**Kick-off: two-armed wheeled humanoid for research labs**

Robotics groups want to test manipulation software in ordinary labs and offices, and few can build the machine themselves. We will supply one: a wheeled humanoid with two arms, five-fingered hands and a camera head. We plan 50 a year.

What it has to do:

- Hold 3 kg in each hand with both arms at full stretch.
- With its base stopped at the front edge, reach the back of a standing bench 1,000 mm high and 700 mm deep.
- Pick from a shelf 400 mm above the floor and from one at 1,700 mm, and look down on both.
- Keep a hand still while the elbow moves out of the way.
- Travel at 1 m/s on level floors, move sideways along a bench without turning, and climb a 1:12 ramp.
- Run 5 hours on a charge at an average of 250 W, from a 48 V supply.

Limits:

- Pass an 800 mm doorway. The base may cover 600 x 700 mm at most.
- Total mass under 120 kg, for the labs' goods hoists.
- Dry indoor use, among people. A stop must work from the robot and from a distance, to ISO 13849 PL d.
- If power fails, it must neither drop its arms nor roll away. It must not tip when stopped, whatever its pose.

Users will open it, repair it with hand tools and fix their own instruments to the base.

This is a premium tool. Capability and repair come before price, but money spent on tooling has to make sense at this volume.

We have general machining, gear cutting, sheet metal, welding and several kinds of printing in reach, along with moulders, foundries, extruders, finishers, circuit board assemblers and the usual distributors of drives and bearings.

# The design

**Two shelves and a bench**

The shelves settle the layout. I draw an arm with 436 mm from shoulder to elbow, 340 to the first wrist axis, 78 to the second, 66 to the hand and 90 to the middle of the palm: 1,010 mm in all. With the shoulder fixed at 1,492 mm, a straight arm gets the palm down to 482, and the low shelf is at 400. Fixed at 1,252 it reaches down, but the lenses then stand at 1,486 and can't see onto a shelf at 1,700. So the torso rides on a lift of 450 mm. The shoulder travels from 1,252 to 1,702 and the lenses from 1,486 to 1,936. The arms must bend before the torso goes right down, or the fingers meet the deck.

The bench decides where the column stands. With the shoulder at 1,252, the palm reaches 978 mm forward at bench height. A column in the middle of a 700 mm base would leave 628 of that past the front edge, which is too little. I put the column 265 mm behind the front edge, and 713 mm remain.

For sideways travel I look at three drives. Two driven wheels with castors can't do it. Mecanum wheels can, but their rollers shake a camera that stands up to 1.9 m high. I choose four steered hub-motor wheels of 120 mm. Each fork hangs from a crossed-roller ring and is turned by a 32-tooth pinion on a 64-tooth gear. With the arms out, a front wheel carries about 380 N; turning its 42 mm tyre on the spot takes roughly 0.8 x 380 x 0.042 / 4 = 3.2 Nm, against 17 Nm rated. The motor's lead passes through the hollow gear to a slip ring, so it never twists.

**Paying for the short nose**

Two 3 kg loads at full stretch lie 816 mm ahead of the front axle and pull with 48 Nm. A steel block of 185 x 100 x 100 mm, 14.5 kg, hangs between the rear wheels, 554 mm behind that axle, and gives back 79 Nm. A steel chassis would put its extra mass only 279 mm behind the axle, so the chassis is 8 mm aluminium and the steel sits where it counts twice. The 9.5 kg battery hangs low as well.

The arms and torso still weigh forward. With the lift up and both arms loaded ahead, I estimate the centre of mass 176 mm behind the front axle and 730 mm up, which tips at about 2.4 m/s², and the worst pose of all at 1.8. The wheels' power-off brakes give 4 x 4 Nm / 0.06 m = 267 N, or 2.4 m/s² on 113 kg. Braking could therefore start a tip. I limit speed by pose: 1.2 m/s stowed and 0.25 m/s stretched out, where the robot has too little energy to go over even if a sill stops it dead. A separate safety controller is to hold these limits, from the joint encoders, the wheel encoders and a tilt sensor.

**The lift**

Torso, arms and loads come to about 43 kg, or 420 N. Two loaded arms also bring 126 Nm of tilt. At the top of the stroke the upper and lower guide pads are only 170 mm apart, so each takes about 740 N, and friction at 0.15 adds some 220 N. A 400 W servo on a screw of 5 mm lead is rated for 1,400 N.

Profile rails would run with less friction, but they need long, straight milled seats. Instead, one aluminium extrusion slides over another on eight acetal pads. Each pad lies on a shim chosen for its pair of columns to leave 0.06 mm of play, and new shims take up wear. The two extrusion dies are tooling I accept, because each column is then only sawn, drilled and tapped.

At 120 mm/s the screw turns at 1,440 rpm. With its top end free 570 mm up, a core of about 13 mm would whirl near 1,700 rpm, and lower with the nut's mass. A small bearing in a support from the column wall therefore holds the top.

**What the joints must hold**

Six axes place a hand; the seventh frees the elbow. At full stretch the load asks 3 x 9.81 x 1.01 = 30 Nm of the shoulder, and the arm's own weight brings that to about 63. The elbow needs about 26 and the wrist 9.

Gear play matters most at the shoulder: 6 arcminutes there move the palm by 1.8 mm. I use 120:1 strain wave sets in the first four joints of each arm. Further out the lever is at most 234 mm and the same play costs 0.4 mm, so the last three joints are bought 60 mm planetary actuators, rated 12 Nm.

| Joints | Needed | Rated | Brake holds |
|---|---|---|---|
| Shoulder, two axes | 63 Nm | 75 Nm | 156 Nm |
| Arm twist, elbow | 26 Nm | 35 Nm | 38 Nm |
| Forearm twist, wrist | 9 Nm | 12 Nm | own brake |

The strain wave joints are modules of 104 and 84 mm diameter, 200 of each size a year. I buy gears, frameless motors, brakes, driver boards, bearings and seals, and turn the housings, flanges, shafts and covers. The housing's seats are bored in one chucking, which keeps gear, bearing and stator in line. A 4 mm stainless rod runs from the output back through the hollow rotor shaft with a magnet on its end, so one board reads both sides of the gear and knows the joint's place at power-up.

The second shoulder axis is held at both ends: the module drives the rear cheek, and the front cheek turns in an idler bearing. The links are milled 6061. The upper arm is a 50 x 3 mm square tube; the shoulder's 120 Nm peak stresses it to about 18 MPa across its screw holes. Its screwed joint at the top is closer to its limit: I estimate that friction holds 105 Nm against 94.

In the torso, two 6 mm dowels, 86 mm apart, carry each arm's torque into the top plate: 120 / 0.086 = 1.4 kN, or 49 MPa in shear. Their holes are reamed with the plates bolted together.

**Covers, wires and building it**

Fifty sets a year don't pay for moulds. The base covers are printed in PETG and stand upright, so the layer lines run round the base. Two corner designs serve all four corners. Torso and arm covers are sintered PA12, painted.

Six cables rise inside the column and through a cable chain: four to a board in the chest, one to the stop button there and one to the camera. From the board each arm has two chains of 48 V and CAN, and a separate cable to the hand. Loops take up the motion at the shoulder and the twist axes. At the shoulder the arm's harness is clamped between its loops, so that none of them pulls on a socket.

The modules are built first. Each rotor is pressed together on the bench. Its tail bearing slides on and is bonded, since pressing it there would load the balls. Then come the wheels and chassis, the lift drive inside its column, the sliding column and torso, the arms from the shoulder outward, the head and the covers. The battery drops 25 mm and slides out sideways once the skirt on that side is off. A first shoulder module is the slowest to change, because the whole arm has to come off first.

**Against the memo**

- **3 kg a hand at full stretch:** met on rated torque at every arm joint; the tube's joint and the hands' grip are to be tested.
- **Bench:** met, 713 mm against 700.
- **Shelves:** the low one met, the high one to be tested. The palm gets down to 400 mm at 277 mm ahead of the base, and the lenses, which tilt 70° down, stand 1,086 mm above the low shelf and rise 236 mm above the high one. How far the arms may still reach there depends on the poses that are barred against tipping.
- **Free elbow:** met, with seven axes.
- **Speed and sideways travel:** met, 1.2 m/s stowed against 1, from wheels that turn at 1,150°/s, and 0.8 m/s sideways.
- **Ramp:** to be tested, arms stowed only. Force is no problem: it needs 92 N and the wheels are rated for 333 N. But 1:12 is 4.8° and the tilt sensor is good to 0.3°, so with a limit of 5° the robot might halt on the ramp. The safety controller's limit for ramps, where it drives at 0.5 m/s at most, is therefore 6°, above 4.8 + 0.3 = 5.1°; stowed, the robot tips only at about 23°.
- **Running time:** 48 V x 30 Ah = 1,440 Wh, or 5.8 hours at 250 W: met when new. Five hours take 87% of that, and how long the pack keeps so much is to be asked of its maker. The average draw is to be tested.
- **Doorway and base:** doorway met, 544 mm over the elbows with the arm twist straight and 600 over the base, against 800. The base is drawn at the full 600 x 700 mm, so the printed skirts must shrink by their tolerance before release.
- **Mass:** the pieces add up to about 107 kg before cables, and I use that plus 6 kg of load for ramp and braking. Both are under 120; to be weighed.
- **Power failure:** arms, lift and wheels all have power-off brakes. Met on holding force at the wheels and the first four joints of each arm; the brakes of the lift and the last three joints are to be tested.
- **Tipping:** not met against a push, otherwise to be tested. It depends on the safety controller, whose program is still to be written. The arms must yield at 20 N, but after a stop or a power failure their brakes lock and they can't. On a base of 500 x 620 mm a push of about 56 N at a hand would then tip the robot when it is stretched out, so the base takes all of the 600 x 700 mm allowed, with the wheels in its corners. Each wheel stands 139 mm outside its rail; even half the robot's weight on one of them bends the 8 mm chassis with only about 48 MPa. With the wheels 226 mm to each side and a hand straight up at 2.71 m, it still tips at 113 x 9.81 x 0.226 / 2.71 = 92 N sideways. If the other arm is stretched out to that side with its load, its 63 Nm bring this down to 69 N. So a risk assessment must set the push it has to stand, this has to be tested, and the safety controller must bar any high, stretched pose that fails.
- **Stops:** two buttons and a radio stop on a PL d controller; the whole chain is to be validated.
- **Dry rooms, among people:** dry rooms need no sealed covers. Safety beside people isn't shown: at 150°/s a stretched arm moves its hand at 2.6 m/s, so the risk assessment must also limit speed and force on contact.
- **Repair and instruments:** partly met. Covers and whole joint modules come off with hand tools, but the pressed and bonded rotor inside a module needs a bench press. We therefore stock both module sizes for exchange and rebuild the worn ones ourselves; whether that will do for the labs is still to be asked. The front deck has four M4 threads for instruments.
- **Price:** not costed. Whether the two extrusion dies pay at 50 robots a year has to be worked out from quotes.

Two more weak spots remain. The first shoulder axis, the arm twist, the forearm twist and the camera's pan have no hard stops, so a control fault could wind up their cables. A hard blow can slip a link as far as its dowels allow, and that joint then needs a new zero. Both stay open: those four axes need mechanical stops, and the grip of the links' screws must be worked out against such a blow, with closer dowels where it falls short.

**Locked arms in high poses**

The poses to be barred aren't yet in the model that follows, and they hold up its release.

design.py (build123d, millimetres) builds the pieces and their assembly, and ends with product, the parts list, where each made piece names the folder of its shop programs. Part 1 of 5:

FILE: design.py
"""Two-armed wheeled humanoid: four steered wheels, a lift column, two seven-axis arms with five-finger hands and a pan-tilt camera."""

import functools
import math
from contextlib import contextmanager
from types import SimpleNamespace

from build123d import *

# The origin is on the floor under the column. The robot faces -y, and its left arm is at +x.

# ---------------------------------------------------------------- sizes

# Base
BASE_W, BASE_R, BASE_FRONT = 600, 50, -265
BASE_L = 700
BASE_MID = BASE_FRONT + BASE_L / 2
SKIRT_Z, SKIRT_T, SKIRT_CORNER, SKIRT_ROUND, SEAM = 25, 5, 150, 2, 0.6
DECK_Z, DECK_T, DECK_HOLE_X, DECK_HOLE_Y = 215, 5, 205, (-145, -60)
CHASSIS_Z, CHASSIS_T = 146, 8  # top face
PLATE_W, PLATE_L = BASE_W - 2 * SKIRT_T, BASE_L - 2 * SKIRT_T
FRAME_H = DECK_Z - DECK_T - CHASSIS_Z
RAIL_X, RAIL_T = 87, 12
RAIL_DECK_Y = (-337, -182, -19, 5, 262, 337)  # from the middle of the base, like the next line
RAIL_FOOT_Y, RAIL_CABLE_Y = (-310, -143, -27, 165, 310), (-120, 40, 200)
CABLE_Y = BASE_MID + RAIL_CABLE_Y[1]  # where the cables to the wheel drivers cross the rails
SKIRT_SIDE = BASE_L / 2 - SKIRT_CORNER
POST_X, POST_W, POST_L, POST_OFFSET, POST_DECK_Y = 287, 16, 46, 6, 16
SKIRT_TOP_Z, SKIRT_LOW_Z, SKIRT_SEAM_X = 197, 142, 16
SKIRT_EDGE, SKIRT_FOOT_Y, GUSSET_W, GUSSET_D, DECK_SEAM_Y = 10, 50, 8, (5, 18), 90
HOOD_FRONT, HOOD_T, HOOD_SEAM_Z, HOOD_EAVE_Z, HOOD_RIDGE_Z = 78, 4, 275, 318, 513
HOOD_CREASE_Z, HOOD_RAKE = 325, 7  # above the crease the gable leans back by so many degrees
HOOD_L, HOOD_RIDGE_L, HOOD_TOP_Z = 205, 155, 474  # the roof is cut flat behind the column
HOOD_W = 488
HOOD_SCREWS = ((200, 91), (192, 244))
STOP_X, STOP_Z, PANEL_X, PANEL_Z, PANEL_HOLE = 60, 400, 150, 245, 22.5  # 22 mm panel mounts to IEC 60947-5-1
RESET_X, RESET_Z = 120, 355
WEIGHT, WEIGHT_Y, WEIGHT_SCREW_X = (185, 100, 100), 360, 60  # counterweight between the rear wheels
WINDOW = (0, -122, 88, 80)  # x, y, width and length, in the chassis

# The limits that the safety controller holds, from the joints' two encoders, the wheels' encoder lines and the tilt sensor. Beside them is an estimate of what tips the robot,
# in the worst pose and direction of each line and with 3 kg in each hand. A sill is taken to stop the wheels dead.
#                                                             allowed                         tips at
#   lift down, J1 at -40, J4 at 130, ahead or back            1.2 m/s   0.8 m/s2  1.5 deg     1.6 m/s   4.9 m/s2  26 deg
#   the same, sideways                                        0.8 m/s   0.8 m/s2  1.5 deg     1.4 m/s   4.2 m/s2  23 deg
#   the same, on a ramp of up to 1:12                         0.5 m/s   0.8 m/s2  6 deg       1.1 m/s   3.4 m/s2  23 deg
#   lift under +50, hands within 800 and lower than 1550      0.4 m/s   0.8 m/s2  1.5 deg     0.9 m/s   2.4 m/s2  13 deg
#   any other pose                                            0.25 m/s  0.4 m/s2  1.5 deg     0.7 m/s   1.8 m/s2  10 deg
# Lift and arms can't leave a line until speed and slope fit the next. The shoulders turn at 30 deg/s at most while the robot drives, and at 60 in the last line.
# An arm gives way to more than 20 N at its hand beside the load; 69 N at a raised hand can tip the robot. A tilt over the limit stops it.
# The wheels' power-off brakes give 267 N, or 2.4 m/s2. A ramp of 1:12 pulls 92 N, which two of them hold, and they stop the robot there in 0.1 m.

# Wheel modules
WHEEL_X, WHEEL_Y, WHEEL_D, WHEEL_W = 226, 279, 120, 46
GEAR_M, GEAR_TEETH, PINION_TEETH, BACKLASH = 1.5, 64, 32, 0.12
GEAR_Z, GEAR_T, GEAR_HUB, GEAR_BORE = 126, 10, 36, 16
GEAR_SPIGOT, GEAR_BUSH_Z, GEAR_BUSH_L = 3, 139, 25
GEAR_CENTRES = GEAR_M * (GEAR_TEETH + PINION_TEETH) / 2
SLEW_BORE, SLEW_D, SLEW_T, SLEW_INNER_PCD, SLEW_OUTER_PCD = 20, 70, 12, 28, 57  # RU42 crossed roller ring
LEG_X, LEG_T, LEG_W, LEG_PITCH, AXLE_D = 30, 12, 38, 24, 10
LEAD_D, LEAD_X, LEAD_WAY = 7, (-3.5, LEG_X + 4), 8.5  # the hub motor's lead: where it stands in the gear's bore and in the leg, and the width of its grooves
GEAR_GROOVES, LEG_GROOVE = ((LEG_X, 8), (10, 10.5)), 7.5  # length from the axis and depth; depth
SLIP = SimpleNamespace(d=25, length=42, flange=44, flange_t=2.5, pcd=35, rotor=14, nose=12)  # capsule slip ring
SLIP_Z, SLIP_TABLE_T, SLIP_FOOT_PCD, SLIP_FOOT_D = 165, 5, 84, 10
GUARD_W, GUARD_T, GUARD_R, GUARD_SCREW_Y = 14, 2, 17, 21
HOME_R, HOME_PITCH, MAGNET = 41, 0.5, (4, 2)  # the home switch and its magnet, from the steering axis

# Battery and switchgear
BATTERY, BATTERY_Y = (400, 176, 98), 175
TRAY_Z, TRAY_T, TRAY_R, TRAY_W, TRAY_L, TRAY_LIP = 32, 2.5, 3, 412, 176, 20
TRAY_SCREWS = (217, 70)
BATTERY_SCREWS = (150, 60)
BOXES = {  # size, and where it stands on the chassis or the deck
    "Wheel driver": ((80, 110, 32), "chassis", ((160, 110), (-160, 110))),
    "Lift driver": ((110, 44, 36), "chassis", ((0, 186),)),
    "Converter 24": ((100, 44, 30), "chassis", ((0, 260),)),
    "Converter 12": ((100, 44, 30), "chassis", ((0, 334),)),
    "Brake chopper": ((100, 44, 30), "chassis", ((0, -105),)),
    "Computer": ((110, 110, 72), "deck", ((-110, 175),)),
    "Contactor": ((36, 36, 46), "deck", ((10, 255), (80, 255), (0, 196))),  # main, arms and lift, wheels
    "Main fuse": ((50, 24, 24), "deck", ((-70, 264),)),
    "Charge fuse": ((30, 20, 20), "deck", ((-207, 165),)),
    "Precharge resistor": ((50, 16, 16), "deck", ((78, 207),)),
    "Precharge relay": ((24, 24, 22), "deck", ((144, 209),)),
    "Safety controller": ((42, 64, 90), "deck", ((206, 203),)),
    "Tilt sensor": ((24, 30, 14), "deck", ((207, 125),)),
    "Radio stop": ((34, 30, 70), "deck", ((-205, 215),)),
}
EAR = 6
POWER_BOARD, POWER_BOARD_AT, HUB_BOARD, BOARD_T, BOARD_INSET, SPACER_H = (140, 90), (112, 145), (110, 64), 1.6, 5, 8
HUB_BOARD_Y = -24
PEGS, PEG_D = (2.12, 8.02), 3  # of a four-way Mega-Fit header, from the middle of its pads
DECK_PORT, BATTERY_PORT = (0, 120, 64), (0, 110, 44)  # x, y, diameter
POWER_PLUGS = dict(battery=(-50, 28), contactors=(-22, 33), wheels=(46, 31), arms=(-8, -28), lift=(13, -28), left=(34, -28), right=(55, -28), converter=(-55, -18), stop=(-32, -22), precharge=(-26, -4))
HUB_PLUGS = dict(supply=(0, 25), shoulder=(45, 11), arm=(45, -8), hand=(33, -25), signals=(0, -14), neck=(0, -26), low=(16, -26))  # shoulder, arm and hand are there on both sides

# Column and lift
COLUMN_W, COLUMN_CHAMFER, COLUMN_GROOVE_X = 120, 9, 31
COLUMN_D, COLUMN_T, COLUMN_TOP = 100, 3, 1155
FOOT, FOOT_SCREWS, MOTOR_WAY = (158, 140, 12), (68, 58), 70
COLUMN_Z = CHASSIS_Z + FOOT[2]
COLUMN_PORT, OUTER_PORT = (49, 39), (62, 52)  # screw channels
SLIDER_GAP, SLIDER_SHIM, SLIDER_PLAY, SLIDER_W, SLIDER_H, SLIDER_PITCH = 6, 1, 0.03, 70, 30, 36
SLIDER_T = SLIDER_GAP - SLIDER_SHIM - SLIDER_PLAY
OUTER_W, OUTER_D = COLUMN_W + 2 * (SLIDER_GAP + COLUMN_T), COLUMN_D + 2 * (SLIDER_GAP + COLUMN_T)
OUTER_Z, OUTER_TOP = 745, 1400
LIFT_DOWN, LIFT_UP, LIFT_LEAD = 240, 210, 5  # at its lowest the sleeve leaves a finger 25 over the rear housing
BLOCK_Z, BLOCK_H, BLOCK_W, BLOCK_SCREWS_X, BLOCK_SCREWS_Z = 330, 70, 68, 20, (15, 55)
MOTOR_FLANGE, MOTOR_PILOT, MOTOR_PCD, MOTOR_SHAFT, MOTOR_L = 60, 50, 70, 14, 135  # 60 mm servo flange
CAP_PCD, CAP_T = 42, 5
COUPLING_Z, COUPLING_SCREW_X, COUPLING_SCREW_Z = 11, 10.5, (7.5, 27.5)
NUT_Z, NUT_PCD, ROD_D = 740, 38, 14  # SFU1605 nut, top of its flange
END_STUB, END_JOURNAL, END_SEAT, END_BEARING_W = 18, 6, 13, 5  # at the ball screw's upper end: length of the M8 stub, and the 686 bearing above it
SUPPORT_W, SUPPORT_T, SUPPORT_H, SUPPORT_R, SUPPORT_SCREWS_Z = 18, 9, 50, 6, (28, 43)  # its screws lie above the lower sliders' way
TRUNK_PORT_X, TRUNK_PORT_Z, TRUNK_PORT_D = 14, 176, 24
TRUNK_Y, TRUNK_CLAMP_Z = -10, (260, 1060)  # where the cables rise on the left wall
CHAIN, CHAIN_WAY, CHAIN_R, CHAIN_Y, CHAIN_BEND_Z = (15, 34), (10, 28), 32, 29.5, 960  # cable chain, outside and inside
CHAIN_END_Z, CHAIN_FOOT, CHAIN_SCREWS = 1105, (22, (1080, 1096)), (-19, (22, 38))  # y and z of the fixed end's screws, x and y of the moving end's

# Torso
TORSO_W, TORSO_TOP, TORSO_R, COVER_T = 185, 1623, 6, 3
TORSO_D = 160
CHEST_Z, BELLY_Z = 1278, 1000  # seams
SLEEVE_Z, SLEEVE_W, SLEEVE_TOP_W, SLEEVE_STEP = 739, 165, 180, (840, 852)
SLEEVE_BACK = 72
CHEST_SCREW_Z = 1610
COVER_SCREW_X, COVER_SCREW_Z = 53, (1025, 1255, 1286)
SLEEVE_SCREW_Y, SLEEVE_SCREW_Z = 43, (795, 960)
TOP_T, SIDE_X, SIDE_T, HEAD_T = 12, 71, 10, 6
SIDE_Y = TORSO_D / 2 - COVER_T
HEAD_Z = TORSO_TOP - COVER_T
SIDE_SCREW_Y, SIDE_DOWEL_Y, HEAD_SCREW_Y = (-32, 0, 32), 43, 45
# A harness clamp: its length, its height, and its screws from the main groove; each groove's place and depth, 0.3 less than the 5 and 4 mm cables in it
CLAMP_L, CLAMP_H, CLAMP_SCREWS, CLAMP_GROOVES, CLAMP_WAY = 12, 11, (-8, 15), ((0, 8.7), (7.5, 4.7)), 5.2
HARNESS_PORT, HARNESS_CLAMP_Y = (18, OUTER_TOP + TOP_T + 5, 24), 54  # x, z and diameter, in the back
WIRE_PORT = (1578, 14)  # z and diameter, in the seam over each drum
CHEST_STOP_Z = 1485  # 1245 to 1695 above the floor over the lift's stroke
CREST = (124, 45, 1657)  # width, front and top of the cable hood behind the neck

# Joint modules: z = 0 is the output face, and the body lies toward -z
LARGE = SimpleNamespace(d=104, bore=85, ring=50, mount_pcd=94, out_pcd=42, out_n=6, gear_pcd=76, gear_m=4, spline=64, boss=40, boss_pcd=30, boss_m=5, rotor=62, brake=56)
MEDIUM = SimpleNamespace(d=84, bore=69, ring=40, mount_pcd=77, out_pcd=32, out_n=4, gear_pcd=62, gear_m=3, spline=51, boss=32, boss_pcd=23, boss_m=4, rotor=44, brake=38)
for size in (LARGE, MEDIUM):
    size.head, size.pilot, size.mouth = size.ring + 6, size.ring + 16, size.d / 2 - 14
    size.rear_pcd, size.brake_pcd, size.board, size.waist = size.d - 8, size.brake - 7, size.d - 24, size.bore + 7
    size.motor_lead, size.brake_lead, size.o_ring = size.rotor / 2 + 5, 5.5 - size.brake / 2, size.spline + 3
RATIO, RECESS, PLATE_T = 120, 1, 8
Z_MOUNT, Z_BEARING, Z_GEARS, Z_WALL, Z_STATOR, Z_BRAKE, Z_SHIELD, Z_REAR, Z_COVER, Z_BOARD, Z_END = -10, -13, -21, -40, -50, -54.5, -68.5, -70, -75, -78, -86
Z_HUB, Z_CUP, Z_TIP, Z_WAIST = Z_WALL - 7, Z_WALL - 9, Z_COVER - 1, (-26, -56)
Z_RETAINER, Z_BOSS, Z_WAVE, Z_ROD, Z_POLES, Z_ROD_END, Z_SEAL = Z_GEARS - 2, Z_GEARS - 5, Z_WALL + 8, Z_GEARS + 4, Z_COVER + 1, Z_BOARD - 2, Z_WALL + 2
BOSS_BORE, SHAFT_BORE, ENCODER_ROD_D, ENCODER_MAGNET, ENCODER_RING, ENCODER_GAP = 12, 5, 4, (3, 2), (7, 12, 2.5), 0.6
HUB_SEAL, ROD_SEAL, WALL_CORD, WALL_GROOVE = (14, 20, 3), (ENCODER_ROD_D, 7, 2), 1, (1.4, 0.75)  # shaft, seat and width of the lip seals; the O-ring's cord, and its groove's width and depth
# The output bearing's rings are made up to 0.12 under their width. Each is measured and gets the shim that makes it stand NIP proud of its seat.
RING_SHIM, NIP = 0.25, 0.05
PLUG, PLUG_Y = (17, 16, 5.2), 8.5  # XT30 (2+2); one socket takes power and CAN in, the other hands them on
PRESS, ROD_PRESS, SEAT, JOURNAL = 0.03, 0.02, 0.012, 0.006  # interference on diameter: hubs, the encoder rod, bearing seats N7, journals k5
DOWEL_PRESS, DOWEL_PLAY, DOWEL_OUT = 0.01, 0.02, 6  # a dowel's reamed holes, under and over its size, and how far it stands out
GEAR_PLAY, BOSS_PLAY, LINK_PLAY = 0.1, 0.06, 0.05  # where a pilot centres and the dowels only clock: their play in ring gear and flexspline, as these are ordered, and in the links
FLAT, KNURL_D, END_FLOAT = 0.7, 11, 0.3  # on the rotor shaft: depth of its flats, seat of the cup, room on each side of the tail bearing
TAIL_PLAY = 0.02  # of the shaft in the tail bearing, for the retaining compound
SMALL = SimpleNamespace(d=60, length=48, nose=8, pilot=42, head=36, mount_pcd=50, out_pcd=28, plate=6, plate_r=31, mouth=23, socket_y=8, socket_z=6.5)

# Arms, as for the left one
SHOULDER_X, SHOULDER_Z, J1_X = 208, 1492, 143
DRUM_D, DRUM_END_D, DRUM_CONE, DRUM_LIP = 148, 120, 19, 5
DRUM_BORE, DRUM_PCD = 130, 139
DRUM_DOWEL, DRUM_DOWEL_TURN, DRUM_SLOT = 4, 60, (5, 4.03, 7)  # the dowels' size and angle; length, width and depth of the second one's slot
CHEEK_R, CHEEK_FLAT_R, CHEEK_IN, CHEEK_OUT, CHEEK_RIM, CHEEK_L = 58, 42, 47, 57, 2.5, 139
COLLAR_AT, COLLAR_R, COLLAR_END_R, WING_AT, WING_IN = 93, 61.5, 56, 63, 28
CHEEK_ROWS = ((0, 58, 42, 49.5), (30, 55, 38.5, 49.3), (WING_AT, 51.5, 32, 48.3))  # along the arm, half width, half flat, height of the edge
COLLAR_BORE, COLLAR_PCD, COLLAR_BOLT = 87, 96, (116, 48.5)
BRACKET_W, BRACKET_T, IDLER_T = 100, 11, 7
BRACKET_X = SHOULDER_X - J1_X + RECESS
J2_Y = CHEEK_IN + RECESS
IDLER_Z = J2_Y + Z_MOUNT + CHEEK_IN - 1 - IDLER_T  # above the bracket's mounting face
IDLER_SCREW_Y = (-36, 36)
NOTCH_W, NOTCH_D = 18, 8  # across the idler plate and the bracket, beside the drum
GUIDE_AT, GUIDE_L, GUIDE_BORE, GUIDE_SLIT, GUIDE_SCREW_Z = (127, 58, 53), 12, 7.5, 2.4, (22, 39)  # the eye that turns the wires to J2 with the bracket: x, and y and z from J1
LOOP_X, LOOP_R, LOOP_TURN = (102, 120), 79, 144  # those wires' loop behind the drum: its two legs, and its bend in degrees from the top
# The arm's harness crosses J2 behind the rear cheek, from a clamp on the wire guide to one on the cheek. 168 of it lie free between them: the clamps are
# 107 apart with the arm down, 145 at most, and 114 at 170 degrees, and it never bends tighter than three diameters
SHELF_CLAMP, SHELF_TURN, SHELF_Y, SHELF_T, CHEEK_CLAMP = (-53, -4), 45, CHEEK_OUT + 1, 5, 101  # x and z from J2, and degrees from upright; the other's place down the arm
UPPER_ARM, FOREARM, WRIST, HAND_DROP = 436, 340, 78, 66
UPPER_SHELL = ((140, 56), (215, 56), (275, 53), (331, 46))  # below the shoulder, radius
SHELL_T, SHELL_SEAM, SHELL_SCREW_X, SHELL_SCREW_ROW, SHELL_LOW_SCREW = 2.5, 9, 13.5, 30, 285  # the upper shells part ahead of the arm's axis
CUFF_W, CUFF_T, CUFF_SCREW = 58, 1.6, 350
TUBE, TUBE_T, HUB_T, HUB_H, HUB_ROW, LUG_T = 50, 3, 8, 36, 16, 6
J4_X, ELBOW_PAD, ELBOW_PAD_T, ELBOW_PAD_W = 42, 58, 10, 56
ELBOW_TAB_Y = 20
J5_PAD, J5_PAD_T, ELBOW_LINK_T = 93, 8, 10
ELBOW_CAP_R, ELBOW_CAP_X, ELBOW_CAP_SCREWS = 56, 64, ((34, 16), (34, -16), (70, 0))
FOREARM_SHELL = ((239, 49), (165, 43.5), (95, 35.5), (59, 32))  # above the wrist, radius
FOREARM_SCREWS, FOREARM_END_R = (88, 176), 5.5
SPAR_L = FOREARM - J5_PAD - SMALL.length - SMALL.nose + RECESS
SPAR_W, SPAR_T, SPAR_HEAD = 40, 12, 8
POD_R, POD_T, LINK_T, SADDLE_W = 38, 2.5, 8, 28
J6_X, J7_Y, CAP_Y, CAP_SCREW_X = -2, -20, -40, 11.5
ADAPTER_D, ADAPTER_H, ADAPTER_FLAT_Z, SPIGOT_D, SPIGOT_H = 52, 27, 11, 38, 10
ADAPTER_SCREW_Z, ADAPTER_BOLT_Z = 23, 17
TWIST, YAW, CURL, TIP_CURL, THUMB_DIP = 12, 4, 28, 26, 42
SPREAD = {1: 0, -1: 0.6}

# Hand: the wrist face is at z = 0, the back of the hand toward -y, the left thumb toward -x
PALM_ROWS = ((-4, 56, -27, 27, 24), (-11, 68, -27, 22, 17), (-26, 78, -26, 15, 10), (-118, 80, -26, 0, 6))  # z, width, back, palm, corner
KNUCKLES = ((-29.5, -130), (-10, -132), (10, -131), (29.5, -127))
KNUCKLE_Y, THUMB_AT, THUMB_REACH = -14, (-24, 24, -58), 16
PALM_LAMP, PALM_LAMP_D = (0, -25, -15), 6
FINGER_W, PHALANX, TIP_L, PIN_A, PIN_B = 16, 40, 40, 4.5, 6

# Neck and camera
NECK_Y, PAN_Z, TILT_Z, BLOCK_SEAM_Z, CAMERA_Z = -45, 1650, 1676, 1686, 1711
NECK_W, NECK_R, YOKE_W, YOKE_T = 60, 22, 76, 6
NECK_BACK, NECK_FLOOR, NECK_LEAD_Z = 38, 5, 9.5
PEDESTAL, PEDESTAL_SCREWS = (100, 70, 1636), ((42, -20), (42, 30))  # foot width, tower width, top of the foot
PEDESTAL_COVE = 4
SERVO = SimpleNamespace(w=24, front=12, back=33, h=26, horn=20, nose=4, pcd=14, feet=((-7, 7.5), (-7, -7.5), (28, 7.5), (28, -7.5)))
CAMERA, CAMERA_FRONT, LENS_X, CAMERA_SCREW_X = (175, 43, 30), -25, 60, 18
CAMERA_PAD, CAMERA_PAD_T = ((46, 4), (56, 39)), 1  # under the bar: half width, and distance from its face

# Metric screws, class 12.9 (button and flat heads 10.9), set with threadlocker in metal: pitch, tap drill, clearance hole, cap head, counterbore, hexagon key
THREADS = {2.5: (0.45, 2.05, 2.9, 4.5, 5, 2), 3: (0.5, 2.5, 3.4, 5.5, 6, 2.5), 4: (0.7, 3.3, 4.5, 7, 7.5, 3),
           5: (0.8, 4.2, 5.5, 8.5, 9.5, 4), 6: (1, 5, 6.6, 10, 11, 5), 8: (1.25, 6.8, 9, 13, 14, 6)}
COUNTERSINK = 2.24

X, Y, Z = Vector(1, 0, 0), Vector(0, 1, 0), Vector(0, 0, 1)
CUT, KEEP = Mode.SUBTRACT, Mode.INTERSECT

# ---------------------------------------------------------------- features

PIECES = {}
drawing = []


def piece(name, **facts):
    """Lists a piece, builds it once, and keeps its holes and turned outline for its screws and its programs."""
    def listed(make):
        @functools.cache
        @functools.wraps(make)
        def built():
            drawing.append(built)
            shape = make()
            drawing.pop()
            return shape
        built.title, built.facts, built.holes, built.outline = name, facts, [], []
        PIECES[name] = built
        return built
    return listed


def made(name, material, finish):
    return piece(name, folder=name.lower().replace(" ", "_"), material=material, finish=finish)


def bought(name, sold_as, finish, grams, **more):
    return piece(name, bought=sold_as, finish=finish, grams=grams, **more)


def ring(pcd, n, z=0, start=0, x=0, y=0):
    """n points on a bolt circle."""
    turns = [math.radians(start + 360 * k / n) for k in range(n)]
    return [(x + pcd / 2 * math.cos(t), y + pcd / 2 * math.sin(t), z) for t in turns]


def corners(x, y, z=0, x0=0, y0=0):
    return [(x0 + i * x, y0 + j * y, z) for i in (1, -1) for j in (1, -1)]


def rod(d, at, way, length):
    return Solid.make_cylinder(d / 2, length, Plane(at, z_dir=way))


def block(x0, x1, y0, y1, z0, z1, mode=Mode.ADD):
    (x0, x1), (y0, y1), (z0, z1) = sorted((x0, x1)), sorted((y0, y1)), sorted((z0, z1))
    add(Solid.make_box(x1 - x0, y1 - y0, z1 - z0, Plane((x0, y0, z0))), mode=mode)


def disc(d, z0, z1, x=0, y=0, mode=Mode.ADD):
    add(rod(d, (x, y, min(z0, z1)), Z, abs(z1 - z0)), mode=mode)


def turned(*points):
    """Revolves an outline of (diameter, z) or (diameter, z, chamfer) about Z."""
    spots = [Vector(p[0] / 2, p[1]) for p in points]
    outline = []
    for k, (p, spot) in enumerate(zip(points, spots)):
        beside = (spots[k - 1], spots[(k + 1) % len(spots)])
        outline += [spot + (other - spot).normalized() * p[2] for other in beside] if len(p) > 2 else [spot]
    drawing[-1].outline[:] = [(v.X, v.Y) for v in outline]
    add(Solid.revolve(Face(Wire.make_polygon([(v.X, 0, v.Y) for v in outline])), 360, Axis.Z))


def holes(points, way, d, depth, through=True, tap=None, pitch=0, ream=0, sized=0, m=None, sink=0, cone=False, floor=False, tag=None):
    """Holes that enter at the points and run along way; they are tapped or reamed to the depth sized. With floor, the bottom is a flat stop."""
    tools = []
    for point in points:
        at = Vector(point)
        drawing[-1].holes.append(SimpleNamespace(at=at, way=way, d=d, depth=depth, through=through, tap=tap, pitch=pitch, ream=ream, sized=sized, m=m, sink=sink, cone=cone, floor=floor, tag=tag))
        steps = [(d / 2, 0), (d / 2, depth)]
        if wide := tap or ream:
            steps = [(wide / 2, 0), (wide / 2, sized)] + [(d / 2, sized), (d / 2, depth)] * (depth > sized)
        elif cone:
            steps = [(COUNTERSINK * m / 2, 0), (d / 2, (COUNTERSINK * m - d) / 2), (d / 2, depth)]
        elif sink:
            steps = [(THREADS[m][4] / 2, 0), (THREADS[m][4] / 2, sink), (d / 2, sink), (d / 2, depth)]
        section = Face(Wire.make_polygon([(r, 0, z) for r, z in [(0, 0), *steps, (0, depth)]]))
        tools.append(Plane(at, z_dir=way) * Solid.revolve(section, 360, Axis.Z))
    add(tools, mode=CUT)


def tapped(points, way, m, depth, through=False, fine=0, tag=None):
    pitch, core = (fine, m - fine) if fine else THREADS[m][:2]
    holes(points, way, core, depth if through else depth + math.ceil(2.5 * pitch * 2) / 2, through, tap=m, pitch=pitch, sized=depth, m=m, tag=tag)


def reamed(points, way, d, depth, through=True, tag=None, run_out=1, play=DOWEL_PLAY):
    """Holes for dowels of diameter d, which are pressed into those that have a tag and slide into the others."""
    holes(points, way, d - 0.2, depth + run_out * (not through), through, ream=d - DOWEL_PRESS if tag else d + play, sized=depth, m=d, tag=tag)


def clear(points, way, m, depth, tag, sink=0, cone=False):
    """Clearance holes, plain, counterbored by sink or countersunk; the tag names their screws."""
    holes(points, way, THREADS[m][2], depth, m=m, sink=sink, cone=cone, tag=tag)


def rounded(w, y0, y1, r, z, x=0):
    """A rounded rectangle lying at height z."""
    with BuildSketch(Plane.XY.offset(z), mode=Mode.PRIVATE) as section:
        with Locations((x, (y0 + y1) / 2)):
            RectangleRounded(w, y1 - y0, r)
    return section.sketch.face()


def lug(r, length, half):
    """A plate's outline: a round end of radius r at the origin, with tangents to a straight end at x = length."""
    lean = math.atan2(half, length) + math.acos(r / math.hypot(length, half))
    x, y = r * math.cos(lean), r * math.sin(lean)
    return Face(Wire([Edge.make_three_point_arc((x, y), (-r, 0), (x, -y)), *Wire.make_polygon([(x, -y), (length, -half), (length, half), (x, y)], close=False).edges()]))


def plate(outline, z0, z1, mode=Mode.ADD):
    add(Solid.extrude(Pos(0, 0, z0) * outline, (0, 0, z1 - z0)), mode=mode)


def involute(teeth):
    """The outline of a 20 degree spur gear, with a tooth on +x."""
    pitch = GEAR_M * teeth / 2
    base, root, tip = pitch * math.cos(math.radians(20)), pitch - 1.25 * GEAR_M, pitch + GEAR_M
    unrolled = lambda r: math.tan(a := math.acos(min(base / r, 1))) - a
    half = lambda r: (math.pi * GEAR_M / 2 - BACKLASH) / (2 * pitch) + unrolled(pitch) - unrolled(r)
    spot = lambda r, a: (r * math.cos(a), r * math.sin(a))
    edges = []
    for k in range(teeth):
        a, step = 2 * math.pi * k / teeth, 2 * math.pi / teeth
        rise, fall = ([spot(r, a + way * half(r)) for r in (root, pitch, tip)] for way in (-1, 1))
        edges += [Edge.make_three_point_arc(*rise), Edge.make_line(rise[2], fall[2]), Edge.make_three_point_arc(*fall[::-1]), Edge.make_line(fall[0], spot(root, a + step - half(root)))]
    return Face(Wire(edges))


AL, AL_SHEET, AL_PROFILE, AL_HARD, STEEL = "aluminium 6061-T6", "aluminium 5052-H32", "aluminium 6063-T6", "aluminium 7075-T6", "steel C45"
BRIGHT, BLACK, WHITE, BLUE = "aluminium", "black anodised", "#dde1e6 paint", "#7c92b6 plastic"

# ---------------------------------------------------------------- standard parts


@functools.cache
def screw(kind, m, length):
    """ISO 4762 cap, ISO 7380 button and ISO 10642 countersunk screws."""
    @piece(f"{dict(ISO4762='Cap', ISO7380='Button', ISO10642='Flat')[kind]} screw M{m}x{length}", bought=f"{kind} M{m}x{length}")
    def make_screw():
        cap, key = THREADS[m][3], THREADS[m][5]
        head, top = {"ISO4762": ([(m, 0), (cap, 0), (cap, m, 0.08 * m)], m),
                     "ISO7380": ([(m, 0), (1.9 * m, 0), (1.72 * m, 0.22 * m), (0.78 * m, 0.55 * m)], 0.55 * m),
                     "ISO10642": ([(m, -0.62 * m), (COUNTERSINK * m, 0)], 0)}[kind]
        with BuildPart() as part:
            turned((0, -length), (m, -length, 0.12 * m), *head, (0, top))
            with BuildSketch(Plane.XY.offset(top)):
                RegularPolygon((key if kind == "ISO4762" else 0.62 * m) / 2, 6, major_radius=False)
            extrude(amount=-0.4 * m, mode=CUT)
        return part.part
    return make_screw


@functools.cache
def dowel(d, length):
    @piece(f"Dowel {d}x{length}", bought=f"ISO2338 {d}x{length}")
    def make_dowel():
        with BuildPart() as part:
            turned((0, 0), (d, 0, d / 10), (d, length, d / 10), (0, length))
        return part.part
    return make_dowel


@functools.cache
def bearing(name, sold_as, bore, outside, width, split, grams=None):
    """The inner and the outer ring of a rolling bearing; they part at the diameter split."""
    def make_ring(side, d0, d1, share):
        @piece(f"{name} {side}", bought=sold_as, **(dict(finish="steel", grams=round(grams * share)) if grams else {}))
        def make_bearing_ring():
            with BuildPart() as part:
                turned((d0, 0), (d1, 0), (d1, width), (d0, width))
            return part.part
        return make_bearing_ring
    return make_ring("inner", bore, split, 0.45), make_ring("outer", split + 0.1, outside, 0.55)


ROTOR_BEARING = bearing("Rotor bearing", "BEARING 6801", 12, 21, 5, 14.9)
TAIL_BEARING = bearing("Tail bearing", "BEARING 688", 8, 16, 5, 10.6)
IDLER_BEARING = bearing("Idler bearing", "BEARING 6803", 17, 26, 5, 19.9)
LIFT_BEARING = bearing("Lift bearing", "angular contact ball bearing 7001, 12x28x8", 12, 28, 8, 20, 22)
END_BEARING = bearing("End bearing", "BEARING 686", END_JOURNAL, END_SEAT, END_BEARING_W, 8.2)
LARGE.bearing = bearing("Large output bearing", "sealed crossed roller bearing 50x66x8", LARGE.ring, LARGE.pilot, 8, LARGE.ring + 8, 80)
MEDIUM.bearing = bearing("Medium output bearing", "sealed crossed roller bearing 40x56x8", MEDIUM.ring, MEDIUM.pilot, 8, MEDIUM.ring + 8, 65)


def hex_nut(af, bore, height):
    with BuildPart() as part:
        with BuildSketch():
            RegularPolygon(af / 2, 6, major_radius=False)
            Circle(bore / 2, mode=CUT)
        extrude(amount=height)
    return part.part


def nylon_nut(af, bore, hexagon, height):
    with BuildPart() as part:
        add(hex_nut(af, bore, hexagon))
        turned((bore, hexagon), (af - 1, hexagon), (af - 3, height), (bore, height))
    return part.part


@piece("Axle nut", bought="ISO7040 M10")
def make_axle_nut():
    return nylon_nut(16, AXLE_D, 8.4, 11.4)


@piece("End nut", bought="ISO7040 M8")
def make_end_nut():
    return nylon_nut(13, 8, 6.8, 9.2)


@bought("Lock nut", "self-locking slotted nut GUK M12x1", "zinc steel", 10, threads=[dict(male=False, d=12, pitch=1, **{"from": [0, 0, 0], "to": [0, 0, -7.6]})])
def make_lock_nut():
    with BuildPart() as part:
        turned((12, 0), (21, 0, 1.5), (21, -7.6, 1), (12, -7.6))
        with PolarLocations(10.5, 4):
            Box(3, 3, 20, mode=CUT)
    return part.part


@bought("Cable clamp", "self-adhesive flat cable clamp 44x25", "nylon", 4, material="PA6")
def make_cable_clamp():
    with BuildPart() as part:
        block(-22, 22, -12.5, 12.5, 0, 1.8)
        block(-20, 20, -5, 5, 0, 12)
        block(-18, 18, -5, 5, 1.8, 10.2, CUT)
    return part.part


@functools.cache
def o_ring(bore, cord):
    @piece(f"O-ring {bore}x{cord}", bought=f"ORING {bore}x{cord}")
    def make_o_ring():
        with BuildPart() as part:
            Torus((bore + cord) / 2, cord / 2)
        return part.part
    return make_o_ring


@functools.cache
def lip_seal(shaft, seat, width):
    """Its back is on z = 0, and its lip points up into the grease."""
    @bought(f"Shaft seal {shaft}x{seat}x{width}", f"radial shaft seal {shaft}x{seat}x{width}, FKM, without spring", "black rubber", round(seat * width / 60, 1), material="rubber FKM")
    def make_lip_seal():
        wall = (seat - shaft) / 3
        with BuildPart() as part:
            turned((shaft + wall / 2, 0), (seat + 0.1, 0, 0.2), (seat + 0.1, width), (seat - wall, width), (seat - wall, width / 3), (shaft + 1.5 * wall, width / 3),
                   (shaft + 0.6 * wall, 0.9 * width), (shaft - 0.2, 0.8 * width))
        return part.part
    return make_lip_seal


@functools.cache
def ring_shim(bore):
    @bought(f"Shim ring {bore}", f"steel shim ring {bore}x{bore + 6}x{RING_SHIM}, from a set of 0.2 to 0.4 in steps of 0.025", "steel", round(bore / 50, 1))
    def make_ring_shim():
        with BuildPart() as part:
            turned((bore + 0.1, 0), (bore + 5.9, 0), (bore + 5.9, RING_SHIM), (bore + 0.1, RING_SHIM))
        return part.part
    return make_ring_shim


@piece("Insert", bought="INSERT M3x4")
def make_insert():
    with BuildPart() as part:
        turned((3, 0), (4, 0), (4, -4), (3, -4))
    return part.part


@functools.cache
def grommet(hole, wall):
    """A rubber grommet in a wall that lies between z = 0 and z = wall."""
    @bought(f"Grommet {hole}x{wall}", f"open grommet, slit on one side, for a {hole} mm hole in a {wall} mm wall", "black rubber", round(hole * (wall + 3) / 130, 1), material="rubber EPDM")
    def make_grommet():
        with BuildPart() as part:
            turned((hole - 4, -1.5), (hole + 1.6, -1.5, 0.7), (hole + 1.6, 0), (hole, 0), (hole, wall), (hole + 1.6, wall), (hole + 1.6, wall + 1.5, 0.7), (hole - 4, wall + 1.5))
        return part.part
    return make_grommet


@bought("Spacer", "round spacer 6x3.2x8", "nylon", 0.2, material="PA6")
def make_spacer():
    with BuildPart() as part:
        turned((3.2, 0), (6, 0), (6, SPACER_H), (3.2, SPACER_H))
    return part.part


# ---------------------------------------------------------------- joint modules, in two sizes


def mount_ring(size, z):
    return ring(size.mount_pcd, 6, z, 30)


def output_ring(size, z):
    return ring(size.out_pcd, size.out_n, z, 180 / size.out_n)


def output_dowels(size, z):
    return ring(size.out_pcd, 2, z)


def housing_dowels(size, z):
    return ring(size.gear_pcd, 2, z, 90)


def boss_holes(size, z):
    """Six screws and two dowels on one circle."""
    points = ring(size.boss_pcd, 8, z, 22.5)
    return [p for k, p in enumerate(points) if k % 4], points[::4]


def housing(s):
    """Seats for the output bearing, the ring gear and the stator, with a waist between its two bolting rims. Two dowels run from the ring gear through it into the link.
    The seat alone centres the ring gear: the dowels only clock it, and stop it if it should slip.
    The ring gear lands on the bearing's outer ring and clamps it; flange sealant fills the gap to the step."""
    gear_seat, land, shoulder = s.bore - 1, Z_GEARS + NIP, Z_BEARING + RING_SHIM
    with BuildPart() as part:
        turned((s.head + 4, Z_MOUNT + 2), (s.pilot - 0.04, Z_MOUNT + 2, 0.5), (s.pilot - 0.04, Z_MOUNT), (s.d, Z_MOUNT, 0.5), (s.d, Z_WAIST[0]), *((s.waist, z) for z in Z_WAIST), (s.d, Z_WAIST[1]),
               (s.d, Z_REAR, 0.5), (s.bore, Z_REAR, 0.5), (s.bore, Z_STATOR), (gear_seat, Z_STATOR), (gear_seat, land), (s.pilot - SEAT, land, 0.5), (s.pilot - SEAT, shoulder), (s.head + 4, shoulder))
        tapped(mount_ring(s, Z_MOUNT), -Z, 4, 10)
        tapped(ring(s.gear_pcd, 6, Z_MOUNT), -Z, s.gear_m, Z_MOUNT - land, through=True)
        reamed(housing_dowels(s, Z_MOUNT), -Z, s.gear_m, Z_MOUNT - land, tag="dowel")
        tapped(ring(s.rear_pcd, 4, Z_REAR, 45), Z, 3, 9)
    return part.part


def flange(s):
    """Dowelled to the flexspline behind and to the link in front. Its shank ends just short of the retainer, which so grips the bearing's inner ring."""
    end, tip, shoulder = Z_GEARS + NIP, Z_BOSS + 0.5, Z_BEARING + RING_SHIM
    screws, dowels = boss_holes(s, end)
    with BuildPart() as part:
        turned((0, 0), (s.head - 0.04, 0, 0.4), (s.head - 0.04, shoulder), (s.ring + JOURNAL, shoulder), (s.ring + JOURNAL, end, 0.5), (BOSS_BORE - 0.04, end), (BOSS_BORE - 0.04, tip, 0.4), (0, tip))
        tapped(output_ring(s, 0), -Z, 5, 12)
        reamed(output_dowels(s, 0), -Z, s.boss_m, 11, through=False, tag="output dowel")
        tapped(screws, Z, s.boss_m, 2.5 * s.boss_m)
        reamed(dowels, Z, s.boss_m, 12, through=False, tag="boss dowel")
        holes([(0, 0, tip)], Z, ENCODER_ROD_D - 0.2, Z_ROD - tip, through=False, ream=ENCODER_ROD_D - ROD_PRESS, sized=Z_ROD - tip - 0.6, floor=True)  # the encoder rod is pressed to its floor
    return part.part


def retainer(s):
    screws, dowels = boss_holes(s, Z_GEARS)
    with BuildPart() as part:
        turned((BOSS_BORE, Z_GEARS, 0.3), (s.head, Z_GEARS), (s.head, Z_RETAINER, 0.3), (BOSS_BORE, Z_RETAINER))
        clear(screws, -Z, s.boss_m, Z_GEARS - Z_RETAINER, "boss")
        reamed(dowels, -Z, s.boss_m, Z_GEARS - Z_RETAINER)
    return part.part


def centre_wall(s):
    """Shuts the grease in the gears, with a lip seal on the wave generator's hub and an O-ring against the ring gear, and carries the rotor's front bearing."""
    _, seat, width = HUB_SEAL
    with BuildPart() as part:
        turned((seat, Z_SEAL, 0.3), (seat + 6, Z_SEAL, 0.3), (seat + 6, Z_WALL), (s.bore - 1.05, Z_WALL, 0.5), (s.bore - 1.05, Z_WALL - 4), (28, Z_WALL - 4), (28, Z_HUB, 0.5),
               (21 - SEAT, Z_HUB, 0.3), (21 - SEAT, Z_HUB + 5), (18, Z_HUB + 5), (18, Z_SEAL - width), (seat, Z_SEAL - width))
        with BuildSketch(Plane.XY.offset(Z_WALL)):
            Circle((s.o_ring + WALL_CORD + WALL_GROOVE[0]) / 2)
            Circle((s.o_ring + WALL_CORD - WALL_GROOVE[0]) / 2, mode=CUT)
        extrude(amount=-WALL_GROOVE[1], mode=CUT)
        clear(ring(s.gear_pcd, 6, Z_WALL - 4), Z, s.gear_m, 4, "gear")
    return part.part


def rotor_cup(s):
    """Carries the magnet ring; the brake nests inside."""
    with BuildPart() as part:
        turned((KNURL_D, Z_CUP, 0.3), (s.rotor + 2, Z_CUP), (s.rotor + 2, Z_STATOR - 2), (s.rotor - 0.06, Z_STATOR - 2), (s.rotor - 0.06, Z_STATOR - 16, 0.4),
               (s.rotor - 4, Z_STATOR - 16), (s.rotor - 4, Z_CUP - 5), (KNURL_D, Z_CUP - 5))
    return part.part


def shield(s):
    """Carries the tail bearing and the brake in front, and the driver behind."""
    with BuildPart() as part:
        turned((16 - SEAT, Z_SHIELD, 0.3), (s.bore - 0.05, Z_SHIELD, 0.4), (s.bore - 0.05, Z_REAR), (s.d, Z_REAR), (s.d, Z_COVER), (13, Z_COVER), (13, Z_SHIELD - 5 - END_FLOAT), (16 - SEAT, Z_SHIELD - 5 - END_FLOAT))
        clear(ring(s.rear_pcd, 4, Z_COVER, 45), Z, 3, Z_REAR - Z_COVER, "cover")
        clear(ring(s.brake_pcd, 3, Z_COVER), Z, 3, Z_SHIELD - Z_COVER, "brake", sink=3.2)
        tapped(ring(s.board - 8, 3, Z_COVER, 60), Z, 3, Z_SHIELD - Z_COVER, through=True)
        holes([(0, y, Z_COVER) for y in (s.motor_lead, s.brake_lead)], Z, 6, Z_SHIELD - Z_COVER)
    return part.part

def rear_cover(s):
    """The two sockets stand in an open notch."""
    half = PLUG_Y + PLUG[1] / 2 + 1
    with BuildPart() as part:
        turned((0, Z_END), (s.d, Z_END, 0.5), (s.d, Z_COVER), (s.d - 17, Z_COVER), (s.d - 17, Z_END + 2), (0, Z_END + 2))
        plate(rounded(s.d, -half, half, 3.5, 0, s.mouth - PLUG[0] - 2 + s.d / 2), Z_END, Z_BOARD - 1, CUT)
        clear(ring(s.rear_pcd, 4, Z_END, 45), Z, 3, Z_COVER - Z_END, "cover", sink=3.2)
    return part.part


@made("Large housing", AL, BLACK)
def make_large_housing():
    return housing(LARGE)


@made("Medium housing", AL, BLACK)
def make_medium_housing():
    return housing(MEDIUM)


@made("Large flange", AL_HARD, BRIGHT)
def make_large_flange():
    return flange(LARGE)


@made("Medium flange", AL_HARD, BRIGHT)
def make_medium_flange():
    return flange(MEDIUM)


@made("Large retainer", AL_HARD, BRIGHT)
def make_large_retainer():
    return retainer(LARGE)


@made("Medium retainer", AL_HARD, BRIGHT)
def make_medium_retainer():
    return retainer(MEDIUM)


@made("Large centre wall", AL, BRIGHT)
def make_large_centre_wall():
    return centre_wall(LARGE)


@made("Medium centre wall", AL, BRIGHT)
def make_medium_centre_wall():
    return centre_wall(MEDIUM)


@made("Large rotor cup", AL, BRIGHT)
def make_large_rotor_cup():
    return rotor_cup(LARGE)


@made("Medium rotor cup", AL, BRIGHT)
def make_medium_rotor_cup():
    return rotor_cup(MEDIUM)


@made("Large shield", AL, BLACK)
def make_large_shield():
    return shield(LARGE)


@made("Medium shield", AL, BLACK)
def make_medium_shield():
    return shield(MEDIUM)


@made("Large rear cover", AL, BLACK)
def make_large_rear_cover():
    return rear_cover(LARGE)


@made("Medium rear cover", AL, BLACK)
def make_medium_rear_cover():
    return rear_cover(MEDIUM)


SEAT_D, ROTOR_FLATS = 10, ((Z_WAVE, Z_WALL - 1), (Z_BRAKE, Z_SHIELD))  # from, to: the flats drive the wave generator and the brake disc


def flat(z0, z1, mode, play=0):
    """What a flat takes off the rotor shaft, or leaves in the bore of its hub."""
    block(SEAT_D / 2 - FLAT + play, SEAT_D / 2 + 0.1, -3, 3, z0, z1, mode)


@made("Rotor shaft", STEEL, "steel")
def make_rotor_shaft():
    """From the front: seats of the wave generator, of the front bearing that it is pressed up to, of the cup (knurled), the sliding brake disc, the tail bearing (bonded) and the encoder ring.
    A lip seal in its mouth runs on the encoder rod and keeps the grease out of the bore."""
    tail, shoulder = 8 - TAIL_PLAY, Z_SHIELD + END_FLOAT
    with BuildPart() as part:
        turned((SHAFT_BORE, Z_WAVE), (SEAT_D + PRESS, Z_WAVE, 0.5), (SEAT_D + PRESS, Z_HUB + 4.8), (12 + JOURNAL, Z_HUB + 4.8, 0.4), (12 + JOURNAL, Z_HUB), (14.5, Z_HUB), (14.5, Z_CUP), (KNURL_D + PRESS, Z_CUP),
               (KNURL_D + PRESS, Z_CUP - 5), (SEAT_D - 0.05, Z_CUP - 5), (SEAT_D - 0.05, shoulder, 0.4), (tail, shoulder), (tail, Z_POLES, 0.1),
               (ENCODER_RING[0], Z_POLES), (ENCODER_RING[0], Z_TIP, 0.3), (SHAFT_BORE, Z_TIP))
        disc(ROD_SEAL[1], Z_WAVE, Z_WAVE - ROD_SEAL[2], mode=CUT)
        for z0, z1 in ROTOR_FLATS:
            flat(z0, z1, CUT)
    return part.part


@made("Encoder rod", "stainless steel 304", "steel")
def make_encoder_rod():
    """Brings the flange's angle back through the hollow shaft to the driver, which so knows the joint's place at power-up.
    It isn't magnetic, and its end is a cup that holds the magnet on the axis, behind the end of the steel shaft."""
    d, depth = ENCODER_MAGNET
    with BuildPart() as part:
        turned((0, Z_ROD), (ENCODER_ROD_D, Z_ROD, 0.7), (ENCODER_ROD_D, Z_ROD_END, 0.2), (0, Z_ROD_END))
        disc(d + 0.05, Z_ROD_END, Z_ROD_END + depth, mode=CUT)
    return part.part


def disc_magnet(d, height):
    with BuildPart() as part:
        disc(d, 0, height)
    return part.part


@bought("Encoder magnet", "NdFeB disc magnet {}x{}, N35SH, diametrically magnetised".format(*ENCODER_MAGNET), "steel", 0.1)
def make_encoder_magnet():
    return disc_magnet(*ENCODER_MAGNET)


@bought("Encoder ring", "multi-pole encoder magnet ring {1}x{0}x{2}".format(*ENCODER_RING), "dark grey plastic", 0.7)
def make_encoder_ring():
    bore, outside, height = ENCODER_RING
    with BuildPart() as part:
        turned((bore + 0.05, 0), (outside, 0), (outside, -height), (bore + 0.05, -height))
    return part.part


@bought("Lead bush", "flanged insulating bush 6x4.4x6", "nylon", 0.2, material="PA6")
def make_lead_bush():
    """The driver board keeps it in the shield."""
    head = Z_BOARD - Z_COVER + 0.2
    with BuildPart() as part:
        turned((4.4, head), (8, head), (8, 0), (5.95, 0), (5.95, 6, 0.3), (4.4, 6))
    return part.part


@bought("Drive plug", "socket XT30 (2+2), power and CAN", "#e8c020 plastic", 2)
def make_drive_plug():
    """Its mouth is at x = 0."""
    length, width, height = PLUG
    with BuildPart() as part:
        block(-length, 0, -width / 2, width / 2, -height, 0)
        block(-6, 0, 0.7 - width / 2, width / 2 - 0.7, 0.7 - height, -0.7, CUT)
    return part.part


def module_units(s, name, torque, hold, grams):
    """What is bought for one size of module."""
    gears, motor = f"short-cup strain wave reducer set {RATIO}:1, {s.bore - 1} mm", f"frameless motor {s.bore}x18, 48 V, {torque} Nm"
    brake = f"spring-applied friction brake {s.brake} mm, 24 V 7 W, {hold} Nm"
    outside, inside = s.spline - 0.1, s.spline - 1.3  # of the flexspline's cup

    @bought(f"{name} ring gear", gears, "steel", grams["ring"])
    def make_ring_gear():
        with BuildPart() as part:
            turned((s.head + 4, Z_GEARS), (s.bore - 1.04, Z_GEARS, 0.5), (s.bore - 1.04, Z_WALL), (s.spline, Z_WALL), (s.spline, Z_WAVE), (s.spline + 3, Z_WAVE), (s.spline + 3, Z_RETAINER), (s.head + 4, Z_RETAINER))
            clear(ring(s.gear_pcd, 6, Z_WALL), Z, s.gear_m, Z_GEARS - Z_WALL, "gear")
            reamed(housing_dowels(s, Z_GEARS), -Z, s.gear_m, 8, through=False, play=GEAR_PLAY)
        return part.part

    @bought(f"{name} flexspline", gears, "steel", grams["flexspline"])
    def make_flexspline():
        screws, dowels = boss_holes(s, Z_BOSS)
        with BuildPart() as part:
            turned((BOSS_BORE, Z_RETAINER), (s.boss, Z_RETAINER), (s.boss, Z_RETAINER - 0.5), (outside, Z_RETAINER - 0.5), (outside, Z_WALL + 0.5),
                   (inside, Z_WALL + 0.5), (inside, Z_RETAINER - 1), (s.boss, Z_RETAINER - 1), (s.boss, Z_BOSS), (BOSS_BORE, Z_BOSS))
            clear(screws, Z, s.boss_m, Z_RETAINER - Z_BOSS, "boss")
            reamed(dowels, Z, s.boss_m, Z_RETAINER - Z_BOSS, play=BOSS_PLAY)
        return part.part

    @bought(f"{name} wave generator", gears, "steel", grams["wave"])
    def make_wave_generator():
        with BuildPart() as part:
            turned((SEAT_D, Z_WAVE), (inside - 0.1, Z_WAVE, 0.5), (inside - 0.1, Z_WALL + 1), (28, Z_WALL + 1), (28, Z_SEAL + 1), (HUB_SEAL[0], Z_SEAL + 1), (HUB_SEAL[0], Z_HUB + 5, 0.5), (SEAT_D, Z_HUB + 5))
            flat(Z_WAVE, Z_WALL - 0.5, Mode.ADD)
        return part.part

    @bought(f"{name} stator", motor, "copper", grams["stator"])
    def make_stator():
        with BuildPart() as part:
            turned((s.rotor + 6, Z_STATOR), (s.bore - 0.05, Z_STATOR), (s.bore - 0.05, Z_STATOR - 14), (s.bore - 4, Z_STATOR - 14), (s.bore - 4, Z_STATOR - 17, 1), (s.rotor + 6, Z_STATOR - 17, 1))
        return part.part

    @bought(f"{name} magnet ring", motor, "steel", grams["rotor"])
    def make_magnet_ring():
        with BuildPart() as part:
            turned((s.rotor, Z_STATOR - 2), (s.rotor + 5, Z_STATOR - 2), (s.rotor + 5, Z_STATOR - 15), (s.rotor, Z_STATOR - 15))
        return part.part

    @bought(f"{name} brake", brake, "zinc steel", grams["brake"])
    def make_brake():
        with BuildPart() as part:
            turned((16, Z_BRAKE), (s.brake, Z_BRAKE), (s.brake, Z_SHIELD), (14, Z_SHIELD), (14, Z_SHIELD + 5), (16, Z_SHIELD + 5), (16, Z_BRAKE - 4),
                   (s.brake - 5, Z_BRAKE - 4), (s.brake - 5, Z_BRAKE - 2), (16, Z_BRAKE - 2))
            tapped(ring(s.brake_pcd, 3, Z_SHIELD), Z, 3, 6)
        return part.part

    @bought(f"{name} brake disc", brake, "dark grey plastic", 8)
    def make_brake_disc():
        """Slides on the shaft's flat, and so finds its place between the brake's faces."""
        with BuildPart() as part:
            turned((SEAT_D, Z_BRAKE - 0.5), (15, Z_BRAKE - 0.5), (15, Z_BRAKE - 2.1), (s.brake - 6, Z_BRAKE - 2.1), (s.brake - 6, Z_BRAKE - 3.9), (15, Z_BRAKE - 3.9), (15, Z_BRAKE - 7), (SEAT_D, Z_BRAKE - 7, 0.5))
            flat(Z_BRAKE - 0.5, Z_BRAKE - 7, Mode.ADD, play=0.03)
        return part.part

    @bought(f"{name} driver", f"servo driver board {s.board} mm, 48 V 20 A, CAN, brake output, absolute magnetic encoders for output and rotor", "green plastic", grams["driver"])
    def make_driver():
        chip = Z_ROD_END - ENCODER_GAP
        with BuildPart() as part:
            disc(s.board, Z_BOARD, Z_BOARD - BOARD_T)
            block(-7, 7, -7, 7, Z_BOARD - BOARD_T, chip - 2)  # a daughter board behind the rod's hole
            disc(8, Z_BOARD - BOARD_T, chip - 1, mode=CUT)
            disc(ENCODER_ROD_D + 2, Z_BOARD, Z_BOARD - BOARD_T, mode=CUT)
            block(-2.5, 2.5, -2.5, 2.5, chip - 1, chip)  # the output's encoder
            block(3.5, 6.5, -1.5, 1.5, Z_BOARD, Z_POLES - ENCODER_RING[2] - ENCODER_GAP)  # the rotor's encoder
            for x, y, _ in ring(s.board - 26, 12, start=105)[:6]:
                block(x - 3, x + 3, y - 2.5, y + 2.5, Z_BOARD - BOARD_T, Z_BOARD - 2.8)
            for x, y, _ in ring(s.board - 8, 3, start=60):
                disc(6, Z_COVER, Z_BOARD, x, y)
            clear(ring(s.board - 8, 3, Z_BOARD - BOARD_T, 60), Z, 3, Z_COVER - Z_BOARD + BOARD_T, "board")
        return part.part

    s.gears, s.stator, s.magnets, s.brakes, s.driver = (make_ring_gear, make_flexspline, make_wave_generator), make_stator, make_magnet_ring, (make_brake, make_brake_disc), make_driver


module_units(LARGE, "Large", 1.4, 1.3, dict(ring=290, flexspline=50, wave=130, stator=215, rotor=58, brake=160, driver=35))
module_units(MEDIUM, "Medium", 0.66, 0.32, dict(ring=190, flexspline=35, wave=85, stator=170, rotor=38, brake=80, driver=22))
LARGE.parts = make_large_housing, make_large_flange, make_large_retainer, make_large_centre_wall, make_large_rotor_cup, make_large_shield, make_large_rear_cover
MEDIUM.parts = make_medium_housing, make_medium_flange, make_medium_retainer, make_medium_centre_wall, make_medium_rotor_cup, make_medium_shield, make_medium_rear_cover
# The reducers pass on 70% and set the ratings; through them the brakes hold 156 and 38 Nm, and slip under the reducers' momentary limit, which is twice their peak.
# Stretched out with 3 kg, the arm asks 63 Nm of the shoulder, 26 of the elbow and 8.6 of the wrist. If the supply drops as it swings down at full speed, it stops in 16 degrees.
LARGE.rating, MEDIUM.rating = dict(rated=75, peak=120, speed=150, brake=True), dict(rated=35, peak=60, speed=180, brake=True)
SMALL.rating = dict(rated=12, peak=27, speed=240, brake=True)
ACTUATOR = "servo actuator 60 mm, 48 V, 50:1 planetary, 12 Nm, with power-off brake, CAN driver, switchable terminator and two encoders"


def small_ring(pcd, z):
    return ring(pcd, 4, z, 45)


@bought("Actuator case", ACTUATOR, BLACK, 398)
def make_actuator_case():
    face, rear = -SMALL.nose, -SMALL.nose - SMALL.length
    with BuildPart() as part:
        turned((0, rear), (SMALL.d, rear, 1), (SMALL.d, face, 0.5), (SMALL.pilot - 0.04, face), (SMALL.pilot - 0.04, face + 2), (SMALL.head + 0.06, face + 2), (SMALL.head + 0.06, face - 12), (0, face - 12))
        for y in (SMALL.socket_y, -SMALL.socket_y):  # sockets, in and out
            block(SMALL.mouth, SMALL.d / 2, y - 7, y + 7, rear + SMALL.socket_z - 3.5, rear + SMALL.socket_z + 3.5, CUT)
        tapped(small_ring(SMALL.mount_pcd, face), -Z, 3, 9)
        tapped(small_ring(SMALL.mount_pcd, rear), Z, 3, 9)
    return part.part


@bought("Actuator output", ACTUATOR, "steel", 52)
def make_actuator_output():
    with BuildPart() as part:
        turned((0, 0), (SMALL.head - 0.04, 0, 0.4), (SMALL.head - 0.04, -SMALL.nose - 11.9), (0, -SMALL.nose - 11.9))
        tapped(small_ring(SMALL.out_pcd, 0), -Z, 4, 11)
    return part.part


# ---------------------------------------------------------------- base

WHEELS = [(i * WHEEL_X, BASE_MID + j * WHEEL_Y, -j) for j in (-1, 1) for i in (1, -1)]  # x, y, and the way to the steering motor
POSTS = [(i * POST_X, BASE_MID + seam + way * POST_OFFSET, way) for i in (1, -1) for seam, way in ((-SKIRT_SIDE, -1), (0, 1), (SKIRT_SIDE, 1))]  # x, y, and the way to its deck screw
CHASSIS_UNDER, DECK_UNDER = CHASSIS_Z - CHASSIS_T, DECK_Z - DECK_T


def box_screws(on, z):
    return [(x + way * (w / 2 + EAR), y, z) for (w, _, _), where, spots in BOXES.values() if where == on for x, y in spots for way in (1, -1)]


def board_screws(size, z=0, x=0, y=0):
    return corners(size[0] / 2 - BOARD_INSET, size[1] / 2 - BOARD_INSET, z, x, y)


@made("Chassis plate", AL, BRIGHT)
def make_chassis_plate():
    with BuildPart() as part:
        with BuildSketch(Plane.XY.offset(CHASSIS_UNDER)):
            with Locations((0, BASE_MID)):
                RectangleRounded(PLATE_W, PLATE_L, BASE_R - SKIRT_T)
            with Locations(*[(x, y) for x, y, _ in WHEELS]):
                Circle(GEAR_HUB / 2 + 5, mode=CUT)
            with Locations(*[(x, y + way * GEAR_CENTRES) for x, y, way in WHEELS]):
                Circle(SMALL.pilot / 2 + 0.1, mode=CUT)
            with Locations(BATTERY_PORT[:2]):
                Circle(BATTERY_PORT[2] / 2, mode=CUT)
            RectangleRounded(MOTOR_WAY, MOTOR_WAY, 10, mode=CUT)  # the lift motor comes out downward
            with Locations(WINDOW[:2]):
                RectangleRounded(*WINDOW[2:], 12, mode=CUT)
        extrude(amount=CHASSIS_T)
        tapped([p for x, y, _ in WHEELS for p in ring(SLEW_OUTER_PCD, 6, CHASSIS_Z, 0, x, y)], -Z, 3, CHASSIS_T, through=True)
        # The gears push each slewing ring against two dowels, which set their centre distance.
        reamed([p for x, y, way in WHEELS for p in ring(SLEW_D + 4, 4, CHASSIS_Z, -45 - 90 * way, x, y)[:2]], -Z, 4, CHASSIS_T, tag="dowel")
        tapped([(x - math.copysign(HOME_R, x), y, CHASSIS_Z) for x, y, _ in WHEELS], -Z, 5, CHASSIS_T, through=True, fine=HOME_PITCH)
        tapped([p for x, y, _ in WHEELS for p in ring(SLIP_FOOT_PCD, 3, CHASSIS_Z, 180 * (x < 0), x, y)], -Z, 3, CHASSIS_T, through=True)
        clear([(i * WEIGHT_SCREW_X, WEIGHT_Y, CHASSIS_Z) for i in (1, -1)], -Z, 8, CHASSIS_T, "weight")
        clear([p for x, y, way in WHEELS for p in ring(SMALL.mount_pcd, 4, CHASSIS_UNDER, 45, x, y + way * GEAR_CENTRES)], Z, 3, CHASSIS_T, "steering", cone=True)
        clear([(i * RAIL_X, BASE_MID + y, CHASSIS_UNDER) for i in (1, -1) for y in RAIL_FOOT_Y] + [(x, y, CHASSIS_UNDER) for x, y, _ in POSTS], Z, 5, CHASSIS_T, "frame", cone=True)
        tapped(corners(*TRAY_SCREWS, CHASSIS_Z, 0, BATTERY_Y), -Z, 5, CHASSIS_T, through=True)
        tapped(corners(*FOOT_SCREWS, CHASSIS_Z), -Z, 8, CHASSIS_T, through=True)
        tapped(box_screws("chassis", CHASSIS_Z), -Z, 4, CHASSIS_T, through=True)
        for way in (1, -1):
            tapped([(i * x, BASE_MID + way * PLATE_L / 2, SKIRT_LOW_Z) for i in (1, -1) for x in (SKIRT_SEAM_X, RAIL_X)], -way * Y, 4, 9)
            tapped([(way * PLATE_W / 2, BASE_MID + k * SKIRT_SIDE / 2 + j * SKIRT_FOOT_Y, SKIRT_LOW_Z) for k in (1, -1) for j in (1, -1)], -way * X, 4, 9)
    return part.part
